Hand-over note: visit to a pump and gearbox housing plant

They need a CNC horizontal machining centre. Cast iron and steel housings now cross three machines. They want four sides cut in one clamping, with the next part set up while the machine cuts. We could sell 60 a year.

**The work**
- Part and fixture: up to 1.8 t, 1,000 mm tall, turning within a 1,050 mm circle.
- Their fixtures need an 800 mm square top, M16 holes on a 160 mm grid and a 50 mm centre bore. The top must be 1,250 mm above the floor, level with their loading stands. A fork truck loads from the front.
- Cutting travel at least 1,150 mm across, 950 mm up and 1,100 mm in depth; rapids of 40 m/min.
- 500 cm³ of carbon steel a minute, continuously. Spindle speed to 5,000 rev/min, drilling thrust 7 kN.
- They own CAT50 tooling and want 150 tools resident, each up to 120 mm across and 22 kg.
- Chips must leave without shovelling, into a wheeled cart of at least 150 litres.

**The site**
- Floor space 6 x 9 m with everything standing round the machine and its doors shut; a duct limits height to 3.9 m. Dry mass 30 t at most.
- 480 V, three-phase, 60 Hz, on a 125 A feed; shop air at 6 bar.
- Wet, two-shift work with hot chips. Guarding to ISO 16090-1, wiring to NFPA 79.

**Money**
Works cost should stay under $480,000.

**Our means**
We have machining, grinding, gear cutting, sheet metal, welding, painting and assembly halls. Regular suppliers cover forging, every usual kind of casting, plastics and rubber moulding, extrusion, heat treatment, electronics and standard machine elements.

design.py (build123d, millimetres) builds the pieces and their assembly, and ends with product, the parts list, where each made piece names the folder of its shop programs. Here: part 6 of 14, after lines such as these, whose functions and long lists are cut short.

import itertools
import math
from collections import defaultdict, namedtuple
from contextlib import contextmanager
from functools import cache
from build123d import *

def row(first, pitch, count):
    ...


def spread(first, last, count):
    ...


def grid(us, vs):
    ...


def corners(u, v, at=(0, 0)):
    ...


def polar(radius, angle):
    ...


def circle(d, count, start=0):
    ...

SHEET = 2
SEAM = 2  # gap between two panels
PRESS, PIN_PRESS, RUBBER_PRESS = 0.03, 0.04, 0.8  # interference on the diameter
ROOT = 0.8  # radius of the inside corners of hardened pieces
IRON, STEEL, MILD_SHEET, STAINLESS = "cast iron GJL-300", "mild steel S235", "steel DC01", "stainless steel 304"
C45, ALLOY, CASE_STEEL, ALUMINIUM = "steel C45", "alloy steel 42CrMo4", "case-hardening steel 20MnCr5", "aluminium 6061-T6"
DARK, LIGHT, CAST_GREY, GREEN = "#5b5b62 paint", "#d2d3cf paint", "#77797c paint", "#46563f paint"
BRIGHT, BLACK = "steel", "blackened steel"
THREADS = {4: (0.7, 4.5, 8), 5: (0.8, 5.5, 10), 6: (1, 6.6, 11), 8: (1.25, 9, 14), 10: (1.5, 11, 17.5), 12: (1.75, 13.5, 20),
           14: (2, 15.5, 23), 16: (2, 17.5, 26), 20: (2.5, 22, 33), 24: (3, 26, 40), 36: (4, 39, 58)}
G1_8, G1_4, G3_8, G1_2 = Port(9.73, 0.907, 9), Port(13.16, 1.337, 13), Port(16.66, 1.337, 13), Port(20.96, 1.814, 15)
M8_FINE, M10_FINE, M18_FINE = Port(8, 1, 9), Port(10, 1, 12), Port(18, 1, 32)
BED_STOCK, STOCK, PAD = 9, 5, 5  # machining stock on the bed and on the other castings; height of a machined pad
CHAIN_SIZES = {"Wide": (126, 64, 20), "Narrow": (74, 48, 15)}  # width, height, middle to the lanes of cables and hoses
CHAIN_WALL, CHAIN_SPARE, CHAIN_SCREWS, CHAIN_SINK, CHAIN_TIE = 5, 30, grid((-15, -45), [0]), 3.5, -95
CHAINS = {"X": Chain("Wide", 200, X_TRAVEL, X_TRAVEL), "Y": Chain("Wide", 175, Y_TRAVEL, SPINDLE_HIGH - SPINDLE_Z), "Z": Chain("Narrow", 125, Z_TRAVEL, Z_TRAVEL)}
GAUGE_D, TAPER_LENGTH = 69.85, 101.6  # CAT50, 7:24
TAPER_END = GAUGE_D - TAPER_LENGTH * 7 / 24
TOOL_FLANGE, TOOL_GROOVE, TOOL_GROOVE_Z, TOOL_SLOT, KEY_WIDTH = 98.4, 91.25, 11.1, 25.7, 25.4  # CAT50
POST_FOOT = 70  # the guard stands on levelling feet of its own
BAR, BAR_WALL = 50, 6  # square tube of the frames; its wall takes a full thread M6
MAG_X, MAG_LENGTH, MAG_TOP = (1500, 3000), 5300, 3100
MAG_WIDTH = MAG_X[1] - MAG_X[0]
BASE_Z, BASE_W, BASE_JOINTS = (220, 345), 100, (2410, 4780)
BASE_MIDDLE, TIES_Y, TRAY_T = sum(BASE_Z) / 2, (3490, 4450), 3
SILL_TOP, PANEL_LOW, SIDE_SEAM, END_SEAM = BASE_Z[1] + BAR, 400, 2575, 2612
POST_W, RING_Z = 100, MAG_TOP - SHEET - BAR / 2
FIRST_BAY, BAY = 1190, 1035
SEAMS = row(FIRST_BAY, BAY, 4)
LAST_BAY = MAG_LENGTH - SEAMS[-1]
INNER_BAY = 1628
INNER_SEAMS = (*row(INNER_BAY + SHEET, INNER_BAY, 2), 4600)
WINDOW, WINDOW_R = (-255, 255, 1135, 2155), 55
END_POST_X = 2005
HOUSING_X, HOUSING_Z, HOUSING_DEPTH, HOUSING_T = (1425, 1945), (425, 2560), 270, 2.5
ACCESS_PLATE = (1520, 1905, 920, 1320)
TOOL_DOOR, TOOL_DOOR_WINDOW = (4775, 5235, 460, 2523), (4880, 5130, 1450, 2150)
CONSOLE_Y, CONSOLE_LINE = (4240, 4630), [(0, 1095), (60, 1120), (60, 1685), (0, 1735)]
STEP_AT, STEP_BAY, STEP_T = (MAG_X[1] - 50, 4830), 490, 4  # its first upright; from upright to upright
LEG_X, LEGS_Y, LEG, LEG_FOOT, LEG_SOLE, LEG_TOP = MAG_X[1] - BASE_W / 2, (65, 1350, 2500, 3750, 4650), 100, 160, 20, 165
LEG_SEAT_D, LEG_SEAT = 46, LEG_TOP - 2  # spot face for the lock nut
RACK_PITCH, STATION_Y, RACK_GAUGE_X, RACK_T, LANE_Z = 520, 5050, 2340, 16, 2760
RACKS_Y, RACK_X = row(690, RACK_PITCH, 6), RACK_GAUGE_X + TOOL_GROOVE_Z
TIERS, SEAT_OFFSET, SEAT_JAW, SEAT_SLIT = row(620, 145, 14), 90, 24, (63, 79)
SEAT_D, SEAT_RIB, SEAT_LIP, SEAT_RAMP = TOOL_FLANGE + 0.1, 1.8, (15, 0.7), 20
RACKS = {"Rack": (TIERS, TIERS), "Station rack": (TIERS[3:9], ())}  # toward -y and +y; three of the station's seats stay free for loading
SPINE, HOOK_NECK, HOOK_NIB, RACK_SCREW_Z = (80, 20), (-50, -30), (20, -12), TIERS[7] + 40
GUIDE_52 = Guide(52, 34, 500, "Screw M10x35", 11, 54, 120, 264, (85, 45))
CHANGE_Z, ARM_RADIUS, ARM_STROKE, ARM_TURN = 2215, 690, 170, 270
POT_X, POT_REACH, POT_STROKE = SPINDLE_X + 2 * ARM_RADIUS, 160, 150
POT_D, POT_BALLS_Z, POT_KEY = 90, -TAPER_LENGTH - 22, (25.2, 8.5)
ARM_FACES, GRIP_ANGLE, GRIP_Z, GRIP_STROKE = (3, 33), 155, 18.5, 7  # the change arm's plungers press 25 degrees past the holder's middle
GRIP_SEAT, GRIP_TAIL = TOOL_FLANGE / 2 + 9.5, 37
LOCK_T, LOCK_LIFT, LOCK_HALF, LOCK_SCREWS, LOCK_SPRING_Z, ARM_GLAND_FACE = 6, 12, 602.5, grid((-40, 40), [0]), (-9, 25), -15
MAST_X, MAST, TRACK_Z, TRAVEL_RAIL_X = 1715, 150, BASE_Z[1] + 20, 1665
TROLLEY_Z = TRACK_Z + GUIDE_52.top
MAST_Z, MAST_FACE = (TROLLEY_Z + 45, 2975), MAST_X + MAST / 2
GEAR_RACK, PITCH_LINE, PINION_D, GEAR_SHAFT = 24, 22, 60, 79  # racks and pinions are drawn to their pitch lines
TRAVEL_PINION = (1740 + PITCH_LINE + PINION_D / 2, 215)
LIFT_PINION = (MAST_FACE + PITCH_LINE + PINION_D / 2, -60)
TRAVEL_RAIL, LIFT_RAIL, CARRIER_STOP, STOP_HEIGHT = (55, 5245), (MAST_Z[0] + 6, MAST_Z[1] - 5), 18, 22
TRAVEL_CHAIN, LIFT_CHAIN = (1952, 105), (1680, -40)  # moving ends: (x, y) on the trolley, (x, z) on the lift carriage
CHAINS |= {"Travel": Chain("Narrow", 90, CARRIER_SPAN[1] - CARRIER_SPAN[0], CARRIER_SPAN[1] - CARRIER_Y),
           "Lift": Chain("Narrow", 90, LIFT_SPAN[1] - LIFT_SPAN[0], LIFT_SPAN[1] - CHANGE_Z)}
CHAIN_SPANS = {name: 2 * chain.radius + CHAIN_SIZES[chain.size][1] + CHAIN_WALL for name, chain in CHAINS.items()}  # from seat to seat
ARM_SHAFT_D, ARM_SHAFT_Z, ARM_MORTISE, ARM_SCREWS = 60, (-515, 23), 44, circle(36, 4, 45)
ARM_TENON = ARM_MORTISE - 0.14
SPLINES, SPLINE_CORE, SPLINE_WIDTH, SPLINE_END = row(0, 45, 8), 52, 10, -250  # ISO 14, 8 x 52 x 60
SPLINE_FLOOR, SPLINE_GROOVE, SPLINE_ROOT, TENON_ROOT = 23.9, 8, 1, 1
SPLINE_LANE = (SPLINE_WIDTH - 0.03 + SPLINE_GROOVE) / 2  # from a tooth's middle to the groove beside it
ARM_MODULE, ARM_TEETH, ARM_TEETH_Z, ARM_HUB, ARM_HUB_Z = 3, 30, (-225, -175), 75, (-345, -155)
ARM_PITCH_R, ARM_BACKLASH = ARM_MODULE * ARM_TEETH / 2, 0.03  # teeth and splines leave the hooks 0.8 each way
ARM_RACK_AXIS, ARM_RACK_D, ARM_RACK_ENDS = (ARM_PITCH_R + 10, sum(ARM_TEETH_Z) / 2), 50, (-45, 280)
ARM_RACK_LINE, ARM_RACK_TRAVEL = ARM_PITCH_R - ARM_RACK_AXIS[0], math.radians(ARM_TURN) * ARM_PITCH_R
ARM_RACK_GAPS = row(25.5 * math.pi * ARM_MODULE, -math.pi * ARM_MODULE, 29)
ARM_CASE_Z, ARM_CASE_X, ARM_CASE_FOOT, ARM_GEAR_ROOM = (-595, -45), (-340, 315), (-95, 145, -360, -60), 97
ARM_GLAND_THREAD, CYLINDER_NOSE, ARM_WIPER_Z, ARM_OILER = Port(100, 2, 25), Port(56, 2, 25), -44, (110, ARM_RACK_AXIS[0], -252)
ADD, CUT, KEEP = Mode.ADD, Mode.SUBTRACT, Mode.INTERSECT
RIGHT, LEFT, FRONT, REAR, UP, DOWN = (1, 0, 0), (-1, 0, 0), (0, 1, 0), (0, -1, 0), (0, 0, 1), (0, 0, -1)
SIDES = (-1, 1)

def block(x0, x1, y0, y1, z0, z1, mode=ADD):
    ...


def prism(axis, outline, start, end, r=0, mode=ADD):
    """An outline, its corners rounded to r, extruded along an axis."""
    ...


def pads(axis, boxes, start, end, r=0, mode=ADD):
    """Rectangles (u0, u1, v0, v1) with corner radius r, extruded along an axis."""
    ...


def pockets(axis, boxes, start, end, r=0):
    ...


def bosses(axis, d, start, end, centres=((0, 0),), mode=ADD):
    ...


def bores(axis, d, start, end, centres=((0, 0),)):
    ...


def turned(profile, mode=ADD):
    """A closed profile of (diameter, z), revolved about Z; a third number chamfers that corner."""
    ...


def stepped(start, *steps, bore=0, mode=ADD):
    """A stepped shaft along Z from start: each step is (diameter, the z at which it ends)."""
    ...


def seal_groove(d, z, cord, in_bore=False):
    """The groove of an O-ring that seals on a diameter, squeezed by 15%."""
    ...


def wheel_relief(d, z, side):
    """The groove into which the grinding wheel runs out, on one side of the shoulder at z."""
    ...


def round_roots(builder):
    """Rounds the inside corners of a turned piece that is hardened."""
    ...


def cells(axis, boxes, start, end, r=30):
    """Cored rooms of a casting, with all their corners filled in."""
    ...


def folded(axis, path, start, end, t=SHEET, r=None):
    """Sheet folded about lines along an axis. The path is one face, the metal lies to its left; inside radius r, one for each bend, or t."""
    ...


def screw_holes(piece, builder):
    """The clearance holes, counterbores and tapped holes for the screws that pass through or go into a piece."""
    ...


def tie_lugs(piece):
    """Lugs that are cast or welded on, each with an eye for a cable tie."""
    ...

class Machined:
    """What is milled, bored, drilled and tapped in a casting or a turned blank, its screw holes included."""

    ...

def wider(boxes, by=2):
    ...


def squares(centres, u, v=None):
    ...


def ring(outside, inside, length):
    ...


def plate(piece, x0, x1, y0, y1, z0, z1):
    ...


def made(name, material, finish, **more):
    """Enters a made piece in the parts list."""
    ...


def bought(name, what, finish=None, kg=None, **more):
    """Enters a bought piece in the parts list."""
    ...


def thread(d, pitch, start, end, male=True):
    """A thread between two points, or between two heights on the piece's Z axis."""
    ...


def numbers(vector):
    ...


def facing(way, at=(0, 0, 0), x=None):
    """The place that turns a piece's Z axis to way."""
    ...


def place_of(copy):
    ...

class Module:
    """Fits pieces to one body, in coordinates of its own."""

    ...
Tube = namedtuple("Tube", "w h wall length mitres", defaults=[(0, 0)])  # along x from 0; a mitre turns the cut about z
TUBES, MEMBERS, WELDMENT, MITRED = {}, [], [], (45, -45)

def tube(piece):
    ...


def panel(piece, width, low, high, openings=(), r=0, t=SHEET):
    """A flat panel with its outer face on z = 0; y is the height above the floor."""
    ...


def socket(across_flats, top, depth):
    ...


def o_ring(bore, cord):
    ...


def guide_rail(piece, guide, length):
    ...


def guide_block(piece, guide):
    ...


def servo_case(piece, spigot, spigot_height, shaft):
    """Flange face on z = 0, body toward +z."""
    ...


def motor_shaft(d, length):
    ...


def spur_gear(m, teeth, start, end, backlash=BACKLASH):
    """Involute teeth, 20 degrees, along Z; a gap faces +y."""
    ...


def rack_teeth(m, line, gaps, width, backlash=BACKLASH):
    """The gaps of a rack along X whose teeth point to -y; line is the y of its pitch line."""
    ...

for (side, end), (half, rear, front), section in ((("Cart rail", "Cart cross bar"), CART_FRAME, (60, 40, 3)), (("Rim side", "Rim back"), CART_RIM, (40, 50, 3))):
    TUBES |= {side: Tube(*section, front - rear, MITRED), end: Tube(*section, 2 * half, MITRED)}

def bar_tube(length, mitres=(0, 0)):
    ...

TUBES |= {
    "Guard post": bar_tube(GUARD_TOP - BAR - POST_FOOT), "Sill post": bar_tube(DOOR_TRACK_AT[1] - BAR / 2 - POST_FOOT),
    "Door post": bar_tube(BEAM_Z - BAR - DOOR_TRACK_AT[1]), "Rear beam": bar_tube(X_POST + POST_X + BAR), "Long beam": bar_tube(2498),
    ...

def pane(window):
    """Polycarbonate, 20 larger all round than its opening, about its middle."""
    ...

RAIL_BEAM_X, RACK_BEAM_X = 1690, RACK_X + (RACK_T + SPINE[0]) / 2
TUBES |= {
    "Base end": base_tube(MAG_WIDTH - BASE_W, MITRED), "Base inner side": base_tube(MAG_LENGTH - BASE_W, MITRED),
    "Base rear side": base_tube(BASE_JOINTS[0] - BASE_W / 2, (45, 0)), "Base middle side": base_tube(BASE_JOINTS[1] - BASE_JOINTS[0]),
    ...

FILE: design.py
@made("Base inner tie", STEEL, DARK)
def make_base_inner_tie():
    return tube("Base inner tie")


@made("Base outer tie", STEEL, DARK)
def make_base_outer_tie():
    return tube("Base outer tie")


@made("Bed tie", STEEL, DARK)
def make_bed_tie():
    return tube("Bed tie")


@made("Sill end", STEEL, DARK)
def make_sill_end():
    return tube("Sill end")


@made("Sill side", STEEL, DARK)
def make_sill_side():
    return tube("Sill side")


@made("Ring end", STEEL, DARK)
def make_ring_end():
    return tube("Ring end")


@made("Ring side", STEEL, DARK)
def make_ring_side():
    return tube("Ring side")


@made("Roof tie", STEEL, DARK)
def make_roof_tie():
    return tube("Roof tie")


@made("Magazine post", STEEL, DARK)
def make_magazine_post():
    return tube("Magazine post")


@made("Tool door post", STEEL, DARK)
def make_tool_door_post():
    return tube("Tool door post")


@made("First bay rail", STEEL, DARK)
def make_first_bay_rail():
    return tube("First bay rail")


@made("Bay rail", STEEL, DARK)
def make_bay_rail():
    return tube("Bay rail")


@made("Last bay rail", STEEL, DARK)
def make_last_bay_rail():
    return tube("Last bay rail")


@made("End rail", STEEL, DARK)
def make_end_rail():
    return tube("End rail")


@made("Drain spout", STEEL, DARK)
def make_drain_spout():
    return tube("Drain spout")


@made("Changer stand", STEEL, DARK)
def make_changer_stand():
    return tube("Changer stand")


@made("Mast", STEEL, LIGHT)
def make_mast():
    return tube("Mast")


@made("Step", STEEL, DARK)
def make_step():
    """The tread, about the first upright; its folded edges are the frame's top rails."""
    edge, top = BAR / 2 + STEP_T + 4, BASE_Z[0]
    with BuildPart() as part:
        folded("Y", [(edge, top - BAR), (edge, top), (-STEP_BAY - edge, top), (-STEP_BAY - edge, top - BAR)], -edge, 2 * STEP_BAY + edge, STEP_T)
        screw_holes("Step", part)
    return part.part


TUBES |= {"Step upright": bar_tube(BASE_Z[0] - STEP_T - POST_FOOT), "Step rail": Tube(BAR, BAR, 3, STEP_BAY - BAR)}


@made("Step upright", STEEL, DARK)
def make_step_upright():
    return tube("Step upright")


@made("Step rail", STEEL, DARK)
def make_step_rail():
    return tube("Step rail")


def drafted(side, r, start, end, mode=ADD):
    """A rounded square that narrows upward by 2 degrees."""
    with BuildSketch(Plane.XY.offset(start)) as section:
        RectangleRounded(side, side, r)
    extrude(section.sketch, end - start, taper=2, mode=mode)


LEG_ROOM = squares([(0, 0)], LEG / 2 - 12)[0]


@made("Leg", "cast iron", DARK)
def make_leg():
    with BuildPart() as part:
        drafted(LEG_FOOT, 6, 0, LEG_SOLE)
        pads("Z", squares([(0, 0)], LEG / 2), LEG_SOLE, LEG_TOP, 8)
        pads("Z", squares([(0, 0)], LEG / 2 + 2), LEG_TOP - 18, LEG_TOP, 4)
        fillet(part.faces().filter_by_position(Axis.Z, LEG_SOLE, LEG_SOLE)[0].inner_wires()[0].edges(), 4)
        cells("Z", [LEG_ROOM], -20, LEG_TOP - 30, 14)
        with Machined("Leg", part) as cut:
            cut.holes_at("tap", "Z", 24, LEG_TOP, LEG_TOP - 30)
        bores("Z", LEG_SEAT_D, LEG_SEAT, LEG_TOP)
    return part.part


@bought("Jack screw", "levelling screw M24 x 75 with hexagon, lock nut and stud M12", BLACK,
        threads=[thread(24, 3, -95, LEG_SEAT - BASE_Z[0]), thread(12, 1.75, 0, 15)])
def make_jack_screw():
    with BuildPart() as part:
        prism("Z", circle(41.6, 6), -20, 0)
        prism("Z", circle(41.6, 6), LEG_SEAT - BASE_Z[0], LEG_SEAT - BASE_Z[0] + 12)
        stepped(-95, (24, 0), (12, 15))
    return part.part


@made("Spout floor", STEEL, DARK)
def make_spout_floor():
    w, h, wall, *_ = TUBES["Drain spout"]
    with BuildPart() as part:
        pads("Z", squares([(0, 0)], w / 2, h / 2), 0, 3, 1.5 * wall)
    return part.part


@bought("Drain socket", "weld-on socket G1/2", DARK, material=STEEL, threads=[thread(*G1_2[:2], 0, 22, male=False)])
def make_drain_socket():
    return ring(36, G1_2.d, 22)


@made("Tie flange", STEEL, DARK)
def make_tie_flange():
    return plate("Tie flange", 0, 15, -110, 110, BASE_Z[0] - 10, BASE_Z[1] + 10)


@made("Stand plate", STEEL, DARK)
def make_stand_plate():
    return plate("Stand plate", *ARM_CASE_FOOT, ARM_CASE_X[0] - 20, ARM_CASE_X[0])


DRAIN = (2545, 145)


@made("Drip tray", MILD_SHEET, DARK)
def make_drip_tray():
    with BuildPart() as part:
        block(1775, MAG_X[1] - 55, 55, MAG_LENGTH - 55, 0, TRAY_T)
        pockets("Z", squares([DRAIN], 44, 19) + wider(squares(grid([RACK_BEAM_X], (*RACKS_Y, STATION_Y)), SPINE[0] / 2, SPINE[1] / 2)), 0, TRAY_T, 5)
        screw_holes("Drip tray", part)
    return part.part


def window_panel(piece, bay):
    centre = (bay - SEAM) / 2
    return panel(piece, bay - SEAM, PANEL_LOW, SIDE_SEAM - SEAM / 2, [(centre + WINDOW[0], centre + WINDOW[1], *WINDOW[2:])], WINDOW_R)


def top_panel(piece, bay):
    return panel(piece, bay - SEAM, SIDE_SEAM + SEAM / 2, MAG_TOP)


@made("First window panel", MILD_SHEET, DARK)
def make_first_window_panel():
    return window_panel("First window panel", FIRST_BAY)


@made("Window panel", MILD_SHEET, DARK)
def make_window_panel():
    return window_panel("Window panel", BAY)


@made("Door panel", MILD_SHEET, DARK)
def make_door_panel():
    y0, y1, z0, z1 = TOOL_DOOR
    start = SEAMS[-1] + SEAM / 2
    behind_console = (POST_W / 2 + 5, CONSOLE_Y[1] - start - 30, 1180, 1650)
    return panel("Door panel", LAST_BAY - SEAM, PANEL_LOW, SIDE_SEAM - SEAM / 2, [(y0 - start - 3, y1 - start + 3, z0 - 6, z1 + 6), behind_console], 3)


@made("First top panel", MILD_SHEET, DARK)
def make_first_top_panel():
    return top_panel("First top panel", FIRST_BAY)


@made("Top panel", MILD_SHEET, DARK)
def make_top_panel():
    return top_panel("Top panel", BAY)


@made("Last top panel", MILD_SHEET, DARK)
def make_last_top_panel():
    return top_panel("Last top panel", LAST_BAY)


@made("Window", "PC", "clear")
def make_window():
    return pane(WINDOW)


HINGE_Y = TOOL_DOOR[1] + 1.5


@made("Tool door", MILD_SHEET, DARK)
def make_tool_door():
    (y0, y1, z0, z1), (w0, w1, *heights) = TOOL_DOOR, TOOL_DOOR_WINDOW
    with BuildPart() as part:
        folded("X", [(z1, -18), (z1, 0), (z0, 0), (z0, -18)], y0 + 20 - HINGE_Y, y1 - 45 - HINGE_Y)
        block(y0 - HINGE_Y, y1 - HINGE_Y, z0 + 2 * SHEET, z1 - 2 * SHEET, -SHEET, 0)
        pockets("Z", [(w0 - HINGE_Y, w1 - HINGE_Y, *heights)], -SHEET, 0, WINDOW_R)
        screw_holes("Tool door", part)
    return part.part


@made("Tool door window", "PC", "clear")
def make_tool_door_window():
    return pane(TOOL_DOOR_WINDOW)


@made("End top panel", MILD_SHEET, DARK)
def make_end_top_panel():
    return panel("End top panel", MAG_WIDTH - SHEET, END_SEAM + SEAM / 2, MAG_TOP)


@made("End panel", MILD_SHEET, DARK)
def make_end_panel():
    return panel("End panel", MAG_X[1] - SHEET - END_POST_X - SEAM / 2, PANEL_LOW, END_SEAM - SEAM / 2)


@made("Housing panel", MILD_SHEET, DARK)
def make_housing_panel():
    """Open behind the end housing, into which the carrier's lift motor runs."""
    with BuildPart() as part:
        pads("Z", [(MAG_X[0], END_POST_X - SEAM / 2, PANEL_LOW, END_SEAM - SEAM / 2), (*HOUSING_X, *HOUSING_Z)], -SHEET, 0)
        pockets("Z", [(MAG_X[0] + 55, HOUSING_X[1] - 10, HOUSING_Z[0] + 15, HOUSING_Z[1] - 15)], -SHEET, 0, 10)
        screw_holes("Housing panel", part)
    return part.part


@made("End housing", MILD_SHEET, DARK)
def make_end_housing():
    (x0, x1), (a0, a1, b0, b1) = HOUSING_X, ACCESS_PLATE
    with BuildPart() as part:
        folded("Y", [(x1, 0), (x1, HOUSING_DEPTH), (x0, HOUSING_DEPTH), (x0, 0)], HOUSING_Z[0] + HOUSING_T, HOUSING_Z[1] - HOUSING_T, HOUSING_T)
        pockets("Z", [(a0 + 30, a1 - 30, b0 + 30, b1 - 30)], HOUSING_DEPTH - HOUSING_T, HOUSING_DEPTH, 15)
        screw_holes("End housing", part)
    return part.part


@made("Housing cap", MILD_SHEET, DARK)
def make_housing_cap():
    with BuildPart() as part:
        block(*HOUSING_X, 0, HOUSING_T, 0, HOUSING_DEPTH)
        fillet(part.edges().filter_by(Axis.Y).group_by(Axis.Z)[-1], 2 * HOUSING_T)
    return part.part


@made("Access plate", MILD_SHEET, DARK)
def make_access_plate():
    with BuildPart() as part:
        pads("Z", [ACCESS_PLATE], 0, HOUSING_T, 6)
        screw_holes("Access plate", part)
    return part.part


@made("Inner panel", MILD_SHEET, DARK)
def make_inner_panel():
    return panel("Inner panel", INNER_BAY - SEAM, PANEL_LOW, MAG_TOP)


@made("Inner front panel", MILD_SHEET, DARK)
def make_inner_front_panel():
    """Open where the change arm swings"""
    width = MAG_LENGTH - INNER_SEAMS[-2] - SEAM
    return panel("Inner front panel", width, PANEL_LOW, MAG_TOP, [(MAG_LENGTH - INNER_SEAMS[-1] + POST_W / 2, width - POST_W / 2, 1400, RING_Z - BAR / 2)], 20)


@made("Magazine roof", MILD_SHEET, DARK)
def make_magazine_roof():
    return panel("Magazine roof", MAG_WIDTH - 2 * SHEET - 1, 0, MAG_LENGTH / 2 - SHEET - 1)


@made("Console face", MILD_SHEET, DARK)
def make_console_face():
    """One blank, folded into the two bevels and the two cheeks."""
    (_, low), (depth, knee), (_, shoulder), (_, top), (y0, y1) = *CONSOLE_LINE, CONSOLE_Y
    with BuildPart() as part:
        folded("Y", [(max(x, 1.3), z) for x, z in CONSOLE_LINE], y0 + 2 * SHEET, y1 - 2 * SHEET)
        folded("Z", [(0, y0), (depth, y0), (depth, y1), (0, y1)], knee + 6, shoulder - 6)
        for y in (y0, y1 - SHEET):
            prism("Y", [(0, low), (depth - 10, knee - 4), (depth - 10, shoulder + 8), (0, top)], y, y + SHEET)
        pockets("X", [(4330, 4560, 1430, 1630)], 50, 60, 2)
        bores("X", 22.3, 50, 60, [*CONSOLE_KEYS, CONSOLE_STOP])
    return part.part


CONSOLE_KEYS, CONSOLE_STOP = grid((4340, 4420, 4500), [1345]) + grid((4340, 4420), [1240]), (4510, 1240)


@bought("Console display", "touch panel 10 inch, 24 V, with clamp frame", "#aeb2c6 plastic", 1.1)
def make_console_display():
    with BuildPart() as part:
        pads("Z", [(-125, 125, -110, 110)], 0, 5, 6)
        pads("Z", [(-115, 115, -100, 100)], -35, 0, 2)
        pockets("Z", [(-106, 106, -88, 88)], 4, 5, 2)
    return part.part


@bought("Push button", "push button 22 mm with clip and contact block", "black plastic", 0.03)
def make_push_button():
    with BuildPart() as part:
        stepped(-42, (22.3, 0), (29, 8), (23, 13))
    return part.part


@bought("Emergency stop", "emergency stop button 22 mm with clip, mushroom 40, two NC contacts", "#c0281e plastic", 0.05)
def make_emergency_stop():
    with BuildPart() as part:
        stepped(-45, (22.3, 0), (30, 18), (40, 32))
        fillet(part.edges().sort_by(Axis.Z)[-1], 7)
    return part.part


# ---------------------------------------------------------------- Racks, carrier and tool changer

@made("Rack spine", STEEL, LIGHT)
def make_rack_spine():
    """Stands on the base and leans on the long wall's rail; the rack's plate hangs on a hook at each tier"""
    (depth, t), (nib, tip), wall_x = SPINE, HOOK_NIB, MAG_X[1] - SHEET - BAR
    face = RACK_BEAM_X - depth / 2
    throat = face - RACK_T - 0.4
    with BuildPart() as part:
        pads("Y", [(face, face + depth, BASE_Z[1], SIDE_SEAM), (face, wall_x, SIDE_SEAM - depth / 2, SIDE_SEAM + depth / 2)], -t / 2, t / 2)
        pads("Y", [(throat, face, z + HOOK_NECK[0], z + HOOK_NECK[1]) for z in TIERS], -t / 2, t / 2)
        pads("Y", [(throat - nib, throat, z + HOOK_NECK[0], z + tip) for z in TIERS], -t / 2, t / 2)
        screw_holes("Rack spine", part)
    return part.part


def seat_places(name):
    return [facing((s, 0, 0), (0, s * SEAT_OFFSET, z), (0, s, 0)) for s, tiers in zip(SIDES, RACKS[name]) for z in tiers]


def seat_outline(d, lip=0):
    """Opens toward +x. Its flats bear beside the holder's upright drive slots; the upper one ends in a lip."""
    flat, throat, mouth = math.sqrt(d ** 2 - TOOL_SLOT ** 2) / 2, SEAT_LIP[0], SEAT_JAW + 12
    flare = (mouth - throat) * math.tan(math.radians(SEAT_RAMP))
    with BuildSketch(mode=Mode.PRIVATE) as seat:
        Circle(d / 2)
        Rectangle(d + 2, 2 * flat, mode=KEEP)
        Polygon((0, -flat), (throat, -flat), (mouth, -flat - flare), (d / 2 + 1, -flat - flare), (d / 2 + 1, flat - lip + flare), (mouth, flat - lip + flare),
                (throat, flat - lip), (0, flat - lip), align=None)
    return seat.face()


def hook_slot():
    """Wider at the top, so that the hook's neck bears clear of the round corners."""
    half, top = SPINE[1] / 2 + 0.3, HOOK_NECK[1]
    with BuildSketch(mode=Mode.PRIVATE) as slot:
        for width, height in ((2 * half, 44), (2 * half + 9, 9)):
            with Locations((0, top - height / 2)):
                RectangleRounded(width, height, 4.2)
    return slot.face()


def rack_plate(name):
    """Each seat has a rib for a holder's V groove; a slit lets its upper jaw spring over the flange, and hold it with 400 N."""
    seats, tiers, edge, face = seat_places(name), RACKS[name][0], SEAT_OFFSET + SEAT_JAW, RACK_T / 2
    slits = [(y - 55, y + 55, z + SEAT_SLIT[0], z + SEAT_SLIT[1]) for _, y, z in [seat.position for seat in seats] if z < tiers[-1]]
    with BuildPart() as part:
        pads("X", [(-edge, edge, tiers[0] - 90, tiers[-1] + SEAT_SLIT[0])], -face, face, 5)
        pockets("X", slits, -face, face, 7)
        extrude([Plane.YZ * Pos(0, z) * hook_slot() for z in tiers], face, both=True, mode=CUT)
        extrude([seat * seat_outline(TOOL_GROOVE + 0.5) for seat in seats], face, both=True, mode=CUT)
        for s in SIDES:
            extrude([Pos(s * SEAT_RIB, 0, 0) * seat * seat_outline(SEAT_D, SEAT_LIP[1]) for seat in seats], face, dir=(s, 0, 0), mode=CUT)
        screw_holes(f"{name} plate", part)
    return part.part


@made("Rack plate", "acetal (POM)", "black plastic")
def make_rack_plate():
    return rack_plate("Rack")


@made("Station rack plate", "acetal (POM)", "black plastic")
def make_station_rack_plate():
    return rack_plate("Station rack")


@made("Track bar", STEEL, DARK)
def make_track_bar():
    face = [(1620, 1770, *TRAVEL_RAIL)]
    with BuildPart() as part:
        pads("Z", face, BASE_Z[1], TRACK_Z + STOCK)
        with Machined("Track bar", part) as cut:
            cut.mill("Z", wider(face), TRACK_Z, TRACK_Z + STOCK)
    return part.part


@made("Guide bar", STEEL, BRIGHT)
def make_guide_bar():
    return plate("Guide bar", -10, 10, SHEET + 5, MAG_LENGTH - SHEET - 5, -50, 0)


CARRIER_GUIDE = "track roller linear guide size 52, rail with a long carriage"
RACK_SET = "rack and pinion set, module 2, 24 x 24, pinion 60 with keyway"
GEAR_SERVO = "AC servo motor with planetary gearbox 1:10, key 8 x 7 and spring brake, 480 V 1.5 kW, 45 N m, absolute encoder"


@bought("Travel rail", CARRIER_GUIDE, BRIGHT, 12)
def make_travel_rail():
    """One of two matched lengths, which butt in the middle of the track."""
    return guide_rail("Travel rail", GUIDE_52, (TRAVEL_RAIL[1] - TRAVEL_RAIL[0]) / 2)


@bought("Lift rail", CARRIER_GUIDE, BRIGHT, 12)
def make_lift_rail():
    return guide_rail("Lift rail", GUIDE_52, LIFT_RAIL[1] - LIFT_RAIL[0])


@bought("Carrier block", CARRIER_GUIDE, BRIGHT, 1.5)
def make_carrier_block():
    return guide_block("Carrier block", GUIDE_52)


@bought("Travel rack", RACK_SET, BLACK)
def make_travel_rack():
    return plate("Travel rack", 1740, 1740 + PITCH_LINE - 0.1, 300, TRAVEL_RAIL[1], TRACK_Z, TRACK_Z + GEAR_RACK)


@bought("Lift rack", RACK_SET, BLACK)
def make_lift_rack():
    return plate("Lift rack", MAST_FACE, MAST_FACE + PITCH_LINE - 0.1, -66, -66 + GEAR_RACK, 500, 2850)


@bought("Carrier pinion", RACK_SET, BRIGHT)
def make_carrier_pinion():
    with BuildPart() as part:
        stepped(0, (PINION_D, GEAR_RACK - 2), bore=25 - PRESS)
        block(0, 15.8, -4, 4, 0, GEAR_RACK, CUT)
    return part.part


@bought("Carrier servo", GEAR_SERVO, "black paint", 11)
def make_carrier_servo():
    return servo_case("Carrier servo", 70, 5, 25)


@bought("Carrier servo shaft", GEAR_SERVO, BRIGHT)
def make_carrier_servo_shaft():
    with BuildPart() as part:
        add(motor_shaft(25, GEAR_SHAFT - 2))
        block(0, 15.5, -4, 4, 3 - GEAR_SHAFT, GEAR_RACK - 1 - GEAR_SHAFT)
    return part.part


@made("Carrier stop", STEEL, BLACK)
def make_carrier_stop():
    return plate("Carrier stop", -CARRIER_STOP / 2, CARRIER_STOP / 2, -9, 11, 0, STOP_HEIGHT)


@made("Trolley", STEEL, LIGHT)
def make_trolley():
    with BuildPart() as part:
        pads("Z", [(1600, 1860, -250, 270)], TROLLEY_Z, TROLLEY_Z + 25, 10)
        bores("Z", 70.4, TROLLEY_Z, TROLLEY_Z + 25, [TRAVEL_PINION])
        screw_holes("Trolley", part)
    return part.part


@made("Mast foot", STEEL, LIGHT)
def make_mast_foot():
    return plate("Mast foot", MAST_X - 110, MAST_X + 140, -95, 95, MAST_Z[0] - 20, MAST_Z[0])


@made("Mast cap", STEEL, LIGHT)
def make_mast_cap():
    return plate("Mast cap", MAST_X - MAST / 2, MAST_FACE, -MAST / 2, MAST / 2, MAST_Z[1], MAST_Z[1] + 15)


@bought("Guide roller", "cam follower KR40, stud M18 x 1.5", BRIGHT, threads=[thread(18, 1.5, -15, 0)])
def make_guide_roller():
    with BuildPart() as part:
        stepped(-15, (18, 0), (30, 10), (40, 30), (30, 33))
        socket(8, 33, 6)
    return part.part


CARRIAGE_X = MAST_FACE + GUIDE_52.top


@made("Lift carriage", STEEL, LIGHT)
def make_lift_carriage():
    """The web between the two cheeks, notched for the lift's pinion."""
    with BuildPart() as part:
        block(CARRIAGE_X, CARRIAGE_X + 20, -96, 85, -145, 120)
        pockets("X", [(-110, -38, LIFT_PINION[1] - 35, LIFT_PINION[1] + 35)], CARRIAGE_X, CARRIAGE_X + 20, 4)
        screw_holes("Lift carriage", part)
    return part.part


@made("Motor cheek", STEEL, LIGHT)
def make_motor_cheek():
    with BuildPart() as part:
        pads("Y", squares([LIFT_PINION], 65), -121, -96, 8)
        bores("Y", 70.4, -121, -96, [LIFT_PINION])
        screw_holes("Motor cheek", part)
    return part.part


@made("Cylinder cheek", STEEL, LIGHT)
def make_cylinder_cheek():
    with BuildPart() as part:
        pads("Y", [(1700, 1905, REACH_Z - REACH_HALF - 5, REACH_Z + REACH_HALF + 5)], 85, 100, 8)
        screw_holes("Cylinder cheek", part)
    return part.part


@made("Travel chain arm", STEEL, LIGHT)
def make_travel_chain_arm():
    (x, y), top = TRAVEL_CHAIN, BASE_Z[1] + TRAY_T + CHAIN_SPANS["Travel"]
    with BuildPart() as part:
        folded("Y", [(1859, TROLLEY_Z + 25), (1859, top), (x + 35, top)], y, y + 58, 6)
        screw_holes("Travel chain arm", part)
    return part.part


@made("Lift chain arm", STEEL, LIGHT)
def make_lift_chain_arm():
    (x, z), seat, cheek = LIFT_CHAIN, -MAST / 2 - CHAIN_SPANS["Lift"], LIFT_PINION[0] - 65
    with BuildPart() as part:
        folded("Z", [(cheek - 6, -96), (cheek - 6, seat), (x - 35, seat)], z - 15, z + 58, 6)
        block(cheek - 6, cheek, -210, -160, z + 58, 125)
        screw_holes("Lift chain arm", part)
    return part.part


REACH_CYLINDER = "guided air cylinder 40 x 150 with two guide rods 30, valve 24 V and sensors"
SWIVEL_UNIT = "pneumatic rotary actuator 90 degrees, 20 N m, with shock absorbers, end-position locks, valve 24 V and sensors"
REACH_Z, REACH_Y, REACH_HALF, SWIVEL_Z, SWIVEL_HALF = 75, 127, 80, (47, 115), 100  # the hand passes under the pull stud of the tier above
GUIDE_RODS = grid([REACH_Y], (REACH_Z - 50, REACH_Z + 50))


@bought("Reach cylinder", REACH_CYLINDER, "aluminium", 4.2)
def make_reach_cylinder():
    with BuildPart() as part:
        pads("X", [(100, 154, REACH_Z - REACH_HALF, REACH_Z + REACH_HALF)], 1700, 1930, 4)
        bores("X", 30.05, 1700, 1930, GUIDE_RODS)
        bores("X", 40, 1730, 1750 + POT_STROKE, [(REACH_Y, REACH_Z)])
        bores("X", 16.05, 1750, 1930, [(REACH_Y, REACH_Z)])
        screw_holes("Reach cylinder", part)
    return part.part


@bought("Reach rods", REACH_CYLINDER, "chrome")
def make_reach_rods():
    with BuildPart() as part:
        block(1935, 1950, 103, 151, REACH_Z - 72, REACH_Z + 72)
        bosses("X", 30, 1700, 1935, GUIDE_RODS)
        bosses("X", 16, 1750, 1935, [(REACH_Y, REACH_Z)])
        bosses("X", 39.9, 1730, 1750, [(REACH_Y, REACH_Z)])
        screw_holes("Reach rods", part)
    return part.part


@made("Hand bracket", STEEL, LIGHT)
def make_hand_bracket():
    seat, end = SWIVEL_Z[1], POT_X + 18
    with BuildPart() as part:
        folded("Y", [(1960, 30), (1960, seat), (end, seat)], -78, 151, 10, 12)
        prism("Z", [(end, 80), (end, 151), (end - 40, 151)], seat, seat + 10, mode=CUT)
        screw_holes("Hand bracket", part)
    return part.part


@bought("Swivel actuator", SWIVEL_UNIT, "aluminium", 4)
def make_swivel_actuator():
    with BuildPart() as part:
        pads("Z", [(-50, 50, -SWIVEL_HALF, SWIVEL_HALF)], *SWIVEL_Z, 6)
        stepped(SWIVEL_Z[0], (30.05, SWIVEL_Z[0] + 20), (60, SWIVEL_Z[0] + 50), mode=CUT)
        screw_holes("Swivel actuator", part)
    return part.part


@bought("Swivel shaft", SWIVEL_UNIT, BRIGHT)
def make_swivel_shaft():
    with BuildPart() as part:
        stepped(-POT_D / 2, (29.97, SWIVEL_Z[0] + 20.05), (59.9, SWIVEL_Z[0] + 49.95))
        block(-15, 15, -15, -13, -8, 8, CUT)
    return part.part


@made("Tool pot", C45, BLACK)
def make_tool_pot():
    """Takes a holder by its taper (CAT50 pot), with two sprung balls behind the pull stud's knob; two keys keep its drive slots upright."""
    back, floor, r, (width, height), clear = -POT_REACH - 30, -139, POT_D / 2, POT_KEY, 80
    with BuildPart() as part:
        turned([(0, back), (POT_D, back, 2), (POT_D, height, 1), (clear, height), (clear, 0), (GAUGE_D + 0.2, 0), (TAPER_END + 0.2, -TAPER_LENGTH),
                (TAPER_END + 0.2, -110), (31, -110, 2), (31, floor), (0, floor)])
        with Machined("Tool pot", part) as cut:
            cut.mill("Z", [(-r, r, s * width / 2, s * r) for s in SIDES], 0, height)
            cut.holes_at("fit", "X", 30, r, -r, [(0, -POT_REACH)])
            cut.holes_at("tap", "Z", 10, back, back + 18)
            for s in SIDES:
                cut.holes_at("tap", "Y", 12, s * r, s * 12, [(0, POT_BALLS_Z)])
    return part.part


@bought("Ball plunger", "ball plunger M12 x 26, heavy spring, with thread locking patch", BLACK, threads=[thread(12, 1.75, 0, 26)])
def make_ball_plunger():
    with BuildPart() as part:
        stepped(0, (12, 26))
        with Locations((0, 0, 1.5)):
            Sphere(4)
        socket(6, 26, 4)
    return part.part


@made("Arm housing", IRON, CAST_GREY)
def make_arm_housing():
    """A barrel for the shaft and its pinion, crossed by the rack's tube, on a ribbed foot."""
    (back, front), (sole, top), (rack_y, rack_z), (y0, y1, z0, z1) = ARM_CASE_Z, ARM_CASE_X, ARM_RACK_AXIS, ARM_CASE_FOOT
    deck, oiler = sole + 30, ARM_OILER[:2]
    with BuildPart() as part:
        turned([(0, back - STOCK), (96, back - STOCK), (96, z0 - 10), (116, z0), (116, rack_z - 62), (140, rack_z - 50), (140, front + STOCK), (0, front + STOCK)])
        bosses("X", 84, deck, top + STOCK, [ARM_RACK_AXIS])
        bosses("Z", 30, rack_z, ARM_OILER[2], [oiler])
        tie_lugs("Arm housing")
        pads("X", [ARM_CASE_FOOT], sole - STOCK, deck, 15)
        prism("Y", [(deck, z0 + 8), (deck, z1 - 8), (0, z1 - 8), (0, z0 - 60), (-60, z0 - 60)], -9, 9)
        prism("Z", [(deck, y0 + 8), (deck, y1 - 8), (-60, rack_y + 35), (0, rack_y), (0, -60)], rack_z - 9, rack_z + 9)
        stepped(back - STOCK, (44, back + CYLINDER_NOSE.depth), (ARM_HUB - 2 * STOCK, ARM_TEETH_Z[0] + STOCK), (ARM_GEAR_ROOM - 2 * STOCK, front + STOCK), mode=CUT)
        pockets("X", [(-30, 30, ARM_SHAFT_Z[0] - 26, ARM_SHAFT_Z[0] + 14)], -60, 0, 12)  # the swivel is tightened through this window, which faces down
        bores("X", ARM_RACK_D - 2 * STOCK, sole - STOCK, top + STOCK, [ARM_RACK_AXIS])
        with Machined("Arm housing", part) as cut:
            cut.mill("X", wider([ARM_CASE_FOOT]), sole, sole - STOCK)
            cut.mill("X", squares([ARM_RACK_AXIS], 45), top, top + STOCK)
            for s, face in zip(SIDES, ARM_CASE_Z):
                cut.mill("Z", squares([(0, 0)], 72), face, face + s * STOCK)
            cut.holes_at("fit", "Z", ARM_GEAR_ROOM, front, ARM_TEETH_Z[0] - 0.05)
            cut.holes_at("fit", "Z", ARM_HUB, front, ARM_HUB_Z[0] - 2)
            cut.holes_at("fit", "X", ARM_RACK_D, top, sole + 70, [ARM_RACK_AXIS])
            cut.port(ARM_GLAND_THREAD, (0, 0, front), (0, 0, back))
            cut.port(CYLINDER_NOSE, (0, 0, back), (0, 0, front))
            cut.port(CYLINDER_NOSE, (top, *ARM_RACK_AXIS), (sole, *ARM_RACK_AXIS))
            cut.port(M8_FINE, ARM_OILER, (*oiler, rack_z - ARM_RACK_D / 2 + 2), 5)  # oil runs down the rack to the pinion's teeth, hubs and splines
    return part.part


@made("Arm gland", "bronze CuSn12", "bronze", threads=[thread(*ARM_GLAND_THREAD[:2], ARM_CASE_Z[1] - 22, ARM_CASE_Z[1] - 4)])
def make_arm_gland():
    """Guides the arm's shaft and carries the pinion's front hub; its face lifts the lock bar."""
    face, end, pilot, screw = ARM_CASE_Z[1], ARM_TEETH_Z[1] + 0.25, ARM_GEAR_ROOM - 0.04, ARM_GLAND_THREAD.d
    with BuildPart() as part:
        turned([(ARM_HUB, end, 1), (pilot, end, 1), (pilot, face - 22), (screw, face - 22, 1), (screw, face - 4), (pilot, face - 4), (pilot, face), (120, face),
                (120, ARM_GLAND_FACE, 1), (ARM_SHAFT_D, ARM_GLAND_FACE, 1), (ARM_SHAFT_D, ARM_HUB_Z[1] + 2), (ARM_HUB, ARM_HUB_Z[1] + 2)])
        seal_groove(ARM_SHAFT_D, ARM_WIPER_Z, 4, in_bore=True)
        with Machined("Arm gland", part) as cut:
            cut.holes_at("drill", "Z", 8, ARM_GLAND_FACE, ARM_GLAND_FACE - 8, circle(105, 2))  # for the pin spanner
    return part.part


@bought("Arm wiper", "ORING 59.5x4")
def make_arm_wiper():
    return o_ring(59.5, 4)


def spline_bore():
    """The outline of the pinion's broach."""
    low, high, half = SPLINE_CORE / 2 - 2, ARM_SHAFT_D / 2 + 0.4, SPLINE_WIDTH / 2
    return [numbers(Vector(corner).rotate(Axis.Z, angle))[:2] for angle in SPLINES for corner in ((low, -half), (high, -half), (high, half), (low, half))]


@made("Arm pinion", ALLOY, BRIGHT)
def make_arm_pinion(blank=False):
    """Turns the shaft, which slides through its splines."""
    (back, front), hub, clear = ARM_HUB_Z, ARM_HUB - 0.06, ARM_SHAFT_D + 2
    with BuildPart() as part:
        turned([(0, back), (hub, back, 1), (hub, front, 1), (0, front)])
        bosses("Z", ARM_HUB + 5, *ARM_TEETH_Z)
        for z, side in zip(ARM_TEETH_Z, SIDES):
            wheel_relief(ARM_HUB, z, side)
        round_roots(part)
        if blank:
            bosses("Z", 2 * (ARM_PITCH_R + ARM_MODULE), *ARM_TEETH_Z)
        else:
            spur_gear(ARM_MODULE, ARM_TEETH, *ARM_TEETH_Z, ARM_BACKLASH)
            prism("Z", spline_bore(), back, SPLINE_END, ROOT, CUT)
        turned([(0, back), (SPLINE_CORE, back), (SPLINE_CORE, SPLINE_END - 5), (clear, SPLINE_END), (clear, front), (0, front)], CUT)
    return part.part


@made("Arm shaft", ALLOY, BRIGHT)
def make_arm_shaft():
    (back, front), d = ARM_SHAFT_Z, ARM_SHAFT_D - 0.06
    with BuildPart() as part:
        turned([(0, back), (d, back, 2), (d, front, 1), (0, front)])
        with Machined("Arm shaft", part) as cut:
            cut.mill("Z", [(-d, d, s * ARM_TENON / 2, s * (d + 10)) for s in SIDES], ARM_FACES[0] - TENON_ROOT, front)
            cut.holes_at("tap", "Z", 24, back, back + 34, pitch=2)
        fillet(part.edges().filter_by(Axis.X).group_by(Axis.Z)[0], TENON_ROOT)
        with BuildPart(mode=Mode.PRIVATE) as flanks:
            with BuildSketch(Plane((SPLINE_FLOOR, 0, 0), UP, RIGHT)):
                with Locations(*grid([(back - SPLINE_GROOVE + SPLINE_END) / 2], (-SPLINE_LANE, SPLINE_LANE))):
                    SlotCenterToCenter(SPLINE_END - back + SPLINE_GROOVE, SPLINE_GROOVE)
            extrude(amount=SPLINE_GROOVE)
            fillet(flanks.edges().group_by(Axis.X)[0], SPLINE_ROOT)
        for angle in SPLINES:
            add(flanks.part, rotation=(0, 0, angle), mode=CUT)
    return part.part


@made("Arm rack", ALLOY, BRIGHT)
def make_arm_rack():
    half, top = ARM_RACK_D / 2, ARM_RACK_ENDS[1]
    with BuildPart() as part:
        bosses("X", ARM_RACK_D - 0.08, *ARM_RACK_ENDS)
        chamfer(part.edges().filter_by(GeomType.CIRCLE), 1.5)
        with Machined("Arm rack", part) as cut:
            cut.mill("Y", [(*ARM_RACK_ENDS, -half, half)], ARM_RACK_LINE - ARM_MODULE, -half)
            cut.holes_at("tap", "X", 20, top, top - 28, pitch=1.5)
        rack_teeth(ARM_MODULE, ARM_RACK_LINE, ARM_RACK_GAPS, ARM_RACK_D, ARM_BACKLASH)
    return part.part


# At 70 bar the first pushes the arm out with 8.8 kN and draws it back with 6.1; the second turns it with 790 N m at least.
STROKE_CYLINDER = "hydraulic cylinder 40/22 x 170, nose M56 x 2, cushioned, with ball-bearing swivel rod end and two sensors"
TURN_CYLINDER = "hydraulic cylinder 63/28 x 212, nose M56 x 2, cushioned, with 5 um position transducer and a proportional valve NG6 with axis controller 24 V on its manifold"


def cylinder_ports(stroke):
    """The z of a nose-mounted cylinder's two ports."""
    return 20, round(stroke) + 95


def nose_cylinder(piece, bore, rod, stroke):
    """Stands on z = 0, with its threaded nose below."""
    head, end = bore + 25, cylinder_ports(stroke)[1] + 15
    with BuildPart() as part:
        stepped(-CYLINDER_NOSE.depth + 3, (CYLINDER_NOSE.d, 0), (head, 40), (bore + 12, end - 30), (head, end))
        tie_lugs(piece)
        stepped(-CYLINDER_NOSE.depth, (rod + 0.1, 40), (bore, stroke + 80), mode=CUT)
    return part.part


NOSE_THREAD = [thread(*CYLINDER_NOSE[:2], 3 - CYLINDER_NOSE.depth, 0)]


@bought("Arm cylinder", STROKE_CYLINDER, "black paint", 3.5, threads=NOSE_THREAD)
def make_arm_cylinder():
    return nose_cylinder("Arm cylinder", 40, 22, ARM_STROKE)


@bought("Arm ram", STROKE_CYLINDER, "chrome", 1.5)
def make_arm_ram():
    with BuildPart() as part:
        stepped(-67, (46, -30), (22, ARM_STROKE + 40), (39.9, ARM_STROKE + 80))
        stepped(-67, (28.1, -59), (36, -39), mode=CUT)
    return part.part


@bought("Arm swivel", STROKE_CYLINDER, BRIGHT, 0.4, threads=[thread(24, 2, -110, -80)])
def make_arm_swivel():
    with BuildPart() as part:
        stepped(-110, (24, -80), (46, -68), (28, -58.95), (35.9, -39.05))
        with Locations(*[Rot(0, 0, angle) * facing(RIGHT, (23, 0, -74)) for angle in row(0, 60, 6)]):  # for a tommy bar
            Cylinder(4, 20, mode=CUT)
    return part.part


@bought("Turn cylinder", TURN_CYLINDER, "black paint", 6.5, threads=NOSE_THREAD)
def make_turn_cylinder():
    """The valve sits on the cylinder, so no hose lies between it and the piston; the two hoses are its pressure and tank lines."""
    end = cylinder_ports(ARM_RACK_TRAVEL)[1] + 15
    barrel = nose_cylinder("Turn cylinder", 63, 28, ARM_RACK_TRAVEL)
    with BuildPart() as part:
        add(barrel)
        pads("Z", [(-25, 25, -80, -34)], 2, end - 2, 3)  # manifold, drilled to both heads
        pads("X", [(-85, -39, end / 2 - 35, end / 2 + 35)], -25, -72, 3)  # valve body
        bosses("Z", 44, end / 2 - 105, end / 2 + 105, [(-49, -62)])  # solenoids
        pads("X", [(-85, -39, end / 2 - 75, end / 2 + 75)], -72, -115, 5)  # controller
    return part.part


@bought("Turn cylinder rod", TURN_CYLINDER, "chrome", 2.4, threads=[thread(20, 1.5, -60, -35)])
def make_turn_cylinder_rod():
    with BuildPart() as part:
        stepped(-60, (20, -35), (28, ARM_RACK_TRAVEL + 40), (62.9, ARM_RACK_TRAVEL + 80))
    return part.part


def grip_point(side, reach):
    """A point on the axis of a hook's plunger, at a distance from the holder's axis."""
    x, y = polar(reach, GRIP_ANGLE)
    return side * (ARM_RADIUS + x), side * y, GRIP_Z

@made("Change arm", ALLOY, BLACK)
def make_change_arm():
    """A hook at each end takes a holder by its V groove and keys into its drive slot, which the key fills at its root; z = 0 is the gauge plane."""
    (back, front), rib, key = ARM_FACES, (TOOL_GROOVE_Z - 1.7, TOOL_GROOVE_Z + 1.7), TOOL_GROOVE_Z + 2.4
    flange, groove = TOOL_FLANGE / 2 + 0.5, TOOL_GROOVE / 2 + 0.25
    half = [(0, -75), (ARM_RADIUS + 62, -72), (ARM_RADIUS + 62, 20), (ARM_RADIUS, 20), (ARM_RADIUS - 40, 55), (ARM_RADIUS - 62, 55), (ARM_RADIUS - 87, 2)]
    hook = [(-flange, flange, flange, rib[0], back, flange - 0.1), (-groove, groove, groove, key, back, groove - 0.1), (-15, 15, 53, key, back, 5),
            (-flange, -12, flange, rib[1], front, 5), (KEY_WIDTH / 2, flange, flange + 3, rib[1], front, 5), (-25, 25, 39, rib[1], front, 5)]
    mouth = [(-flange - 3, 20, -4, rib[0], back, 25), (-groove - 3, 20, -2, key, back, 25), (-flange - 3, 20, -4, rib[1], front, 25)]  # the holder enters on an arc
    with BuildPart() as part:
        prism("Z", [(s * x, s * y) for s in SIDES for x, y in half], back - 2.5, front + 2.5, 16)
        with Machined("Change arm", part) as cut:
            for s, face in zip(SIDES, ARM_FACES):
                cut.mill("Z", squares([(0, 0)], ARM_RADIUS + 70, 80), face, face + 2.5 * s)
            cut.mill("Z", squares([(0, 0)], ARM_SHAFT_D / 2, ARM_MORTISE / 2), ARM_SHAFT_Z[1], back, 8)  # the arm is set true on the tenon, then screwed tight
            cut.holes_at("clear", "Z", THREADS[6][1], back, front, LOCK_SCREWS)
            cut.holes_at("counterbore", "Z", THREADS[6][2], back, LOCK_SPRING_Z[1], LOCK_SCREWS)
            for s in SIDES:
                cut.hole("tap", 16, grip_point(s, 80), grip_point(s, 45))
                for x0, x1, depth, floor, top, r in hook + mouth:
                    cut.mill("Z", [(s * (ARM_RADIUS + x0), s * (ARM_RADIUS + x1), -s * depth, s * 120)], floor, top, r)
    return part.part


GRIP_PLUNGER = "spring plunger M16 with through pin, stroke 7, 150 N, with thread locking patch"


@bought("Plunger body", GRIP_PLUNGER, BLACK, threads=[thread(16, 2, 0, 26)])
def make_plunger_body():
    with BuildPart() as part:
        stepped(0, (16, 26))
        prism("Z", circle(15, 6), 26, 32)
        stepped(0, (9.05, 3), (12.05, 7 + GRIP_STROKE), (8.05, 32), mode=CUT)
    return part.part


@bought("Plunger pin", GRIP_PLUNGER, BRIGHT)
def make_plunger_pin():
    with BuildPart() as part:
        stepped(-10, (9, 3), (12, 7), (8, GRIP_TAIL))
        ends = part.edges().sort_by(Axis.Z)
        fillet([ends[0], ends[-1]], 3.8)
    return part.part


@made("Lock bar", STEEL, BLACK)
def make_lock_bar():
    """The plungers give way into its windows only while the arm is in; as it moves out, springs draw the bar down and lock both tools"""
    top, tip = ARM_FACES[1] + LOCK_LIFT + LOCK_T, ARM_FACES[0]
    half = [(0, -45), (LOCK_HALF - 50, 18), (LOCK_HALF, 18), (LOCK_HALF, 62), (LOCK_HALF - 50, 62)]
    with BuildPart() as part:
        folded("Y", [(LOCK_HALF, tip), (LOCK_HALF, top), (-LOCK_HALF, top), (-LOCK_HALF, tip)], -62, 62, LOCK_T, 9)
        prism("Z", [(s * x, s * y) for s in SIDES for x, y in half], tip, top, mode=KEEP)
        pockets("X", squares(grid((-40, 40), [GRIP_Z]), 10, 5.4), -LOCK_HALF, LOCK_HALF, 3)
        bores("Z", 54, tip, top)
        screw_holes("Lock bar", part)
    return part.part


@bought("Lock spring", "compression spring, wire 1.6, outside 10, 16 turns, free length 53.5", BRIGHT, material="spring steel")
def make_lock_spring():
    wire, height = 1.6, LOCK_SPRING_Z[1] - LOCK_SPRING_Z[0]
    with BuildPart() as part:
        with BuildLine() as coil:
            Helix((height - wire) / 16, height - wire, (10 - wire) / 2, (0, 0, wire / 2))
        with BuildSketch(Plane(coil.line @ 0, z_dir=coil.line % 0)):
            Circle(wire / 2)
        sweep(is_frenet=True)
    return part.part


# ---------------------------------------------------------------- Energy chains and grommets
# A chain lies on z = 0 from its fixed end toward +x, and bends up and back.

def chain_tongue(size):
    """The plate at a chain's end, with a finger for the tie of each lane."""
    width, _, lane = CHAIN_SIZES[size]
    block(-60, 0, -width / 2, width / 2, 0, CHAIN_WALL)
    pads("Z", [(CHAIN_TIE - 12, -60, y - 8, y + 8) for y in (-lane, lane)], CHAIN_WALL / 2, CHAIN_WALL)


def energy_chain(name):
    size, radius, travel, drawn = CHAINS[name]
    width, height, _ = CHAIN_SIZES[size]
    bend, end, level = CHAIN_SPARE + drawn / 2, drawn - travel / 2, radius + height / 2
    with BuildPart() as part:
        for inset, mode in ((0, ADD), (CHAIN_WALL, CUT)):
            with BuildSketch(Plane.XZ):
                with BuildLine():
                    for r in (level - inset, level - height + inset):
                        Line((0, level - r), (bend, level - r))
                        ThreePointArc((bend, level - r), (bend + r, level), (bend, level + r))
                        Line((bend, level + r), (end, level + r))
                    Line((0, inset), (0, height - inset))
                    Line((end, 2 * level - inset), (end, 2 * radius + inset))
                make_face()
            extrude(amount=width / 2 - inset, both=True, mode=mode)
        for start, z in ((0, 0), (end, 2 * radius)):  # open between the links' cross bars
            gaps = row(start + 15, height, int((bend - start - 15) // height))
            if gaps:
                pockets("Z", [(x, x + height - 15, CHAIN_WALL - width / 2, width / 2 - CHAIN_WALL) for x in gaps], z, z + height)
        with Locations(*[Pos(bend, 0, level) * Rot(0, angle, 0) * Pos(radius, 0, 0) for angle in spread(-75, 75, 6)]):
            Box(height + 10, width - 2 * CHAIN_WALL, radius / 4, mode=CUT)
        chain_tongue(size)
        screw_holes(f"{name} chain", part)
    return part.part


def chain_bracket(size):
    """The moving end: its cheeks take the last link's pins."""
    width, height, _ = CHAIN_SIZES[size]
    with BuildPart() as part:
        chain_tongue(size)
        block(-20, 25, -width / 2 - 3, width / 2 + 3, 0, 0.75 * height)
        block(-20, 25, -width / 2 - 0.2, width / 2 + 0.2, CHAIN_WALL, height, CUT)
        screw_holes(f"{size} chain bracket", part)
    return part.part


@bought("X chain", "energy chain 126 x 64, radius 200, with fixed end", "black plastic", 3.2)
def make_x_chain():
    return energy_chain("X")


@bought("Y chain", "energy chain 126 x 64, radius 175, with fixed end", "black plastic", 2.8)
def make_y_chain():
    return energy_chain("Y")


@bought("Z chain", "energy chain 74 x 48, radius 125, with fixed end", "black plastic", 1.3)
def make_z_chain():
    return energy_chain("Z")


@bought("Travel chain", "energy chain 74 x 48, radius 90, 2.7 m, with fixed end", "black plastic", 3.3)
def make_travel_chain():
    return energy_chain("Travel")


@bought("Lift chain", "energy chain 74 x 48, radius 90, 1.4 m, with fixed end", "black plastic", 1.7)
def make_lift_chain():
    return energy_chain("Lift")


@bought("Wide chain bracket", "moving end bracket 126 with tie comb", "zinc steel")
def make_wide_chain_bracket():
    return chain_bracket("Wide")


@bought("Narrow chain bracket", "moving end bracket 74 with tie comb", "zinc steel")
def make_narrow_chain_bracket():
    return chain_bracket("Narrow")


GROMMETS = {"Grommet": 50.5, "Large grommet": 120}  # the hole in the sheet


def grommet(piece):
    hole = GROMMETS[piece]
    with BuildPart() as part:
        stepped(-5, (hole + 5, -3), (hole, 0), (hole + 8, 2), bore=hole - 6)
    return part.part


@bought("Grommet", "open grommet for a 50 mm hole", "black rubber", material="rubber NBR")
def make_grommet():
    return grommet("Grommet")


@bought("Large grommet", "open grommet for a 120 mm hole", "black rubber", material="rubber NBR")
def make_large_grommet():
    return grommet("Large grommet")


# ================================================================ Fitting, in the order of assembly
# Screws and threaded glands on what turns, travels or shakes go in with thread locker.
# In a sheet that is thinner than its screw, the thread is that of a press nut

frame = Module("frame")
PANEL_SCREW = "Panel screw M6x12"
CHAIN_ENDS = {}


def fit_chain(name, base, holder, body, carriage, to_top=None, to_base=None):
    """An energy chain from its fixed end at the module's origin to its bracket on the moving body."""
    size, _, travel, drawn = CHAINS[name]
    top = base.at(facing(DOWN, (drawn - travel / 2, 0, CHAIN_SPANS[name])), body)
    bracket = top.fit(f"{size} chain bracket", way=to_top or UP, travel=20)
    top.screws(PANEL_SCREW, UP, CHAIN_WALL, CHAIN_SCREWS, bracket, carriage, CHAIN_WALL, CHAIN_SINK, path=to_top)
    chain = base.lay(f"{name} chain")
    base.screws(PANEL_SCREW, UP, CHAIN_WALL, CHAIN_SCREWS, chain, holder, CHAIN_WALL, CHAIN_SINK, path=to_base)
    CHAIN_ENDS[name] = (base, chain), (top, bracket)


def fit_guide(base, onto, rail, block_piece, guide, length, body, blocks_at, way=UP):
    """A rail screwed down along the module's x, with its blocks run on from the end."""
    copy = base.fit(rail, way=way, travel=100)
    count = round(length / guide.pitch)
    base.screws(guide.screw, UP, guide.height, grid(row(-guide.pitch * (count - 1) / 2, guide.pitch, count), [0]), copy, onto, guide.height, guide.sink)
    clear, onward = length / 2 + guide.block_length / 2 + 10, way if isinstance(way, list) else []
    return [base.at(body=body).fit(block_piece, Pos(x, 0, 0), [(clear - x, 0, 0), *onward]) for x in sorted(blocks_at)]


def bolt_blocks(body, carriage, blocks, guide, screw, grip, sink=0):
    for copy in blocks:
        Module(body, place_of(copy)).screws(screw, UP, guide.top + grip, corners(*guide.holes), carriage, copy, grip, sink)
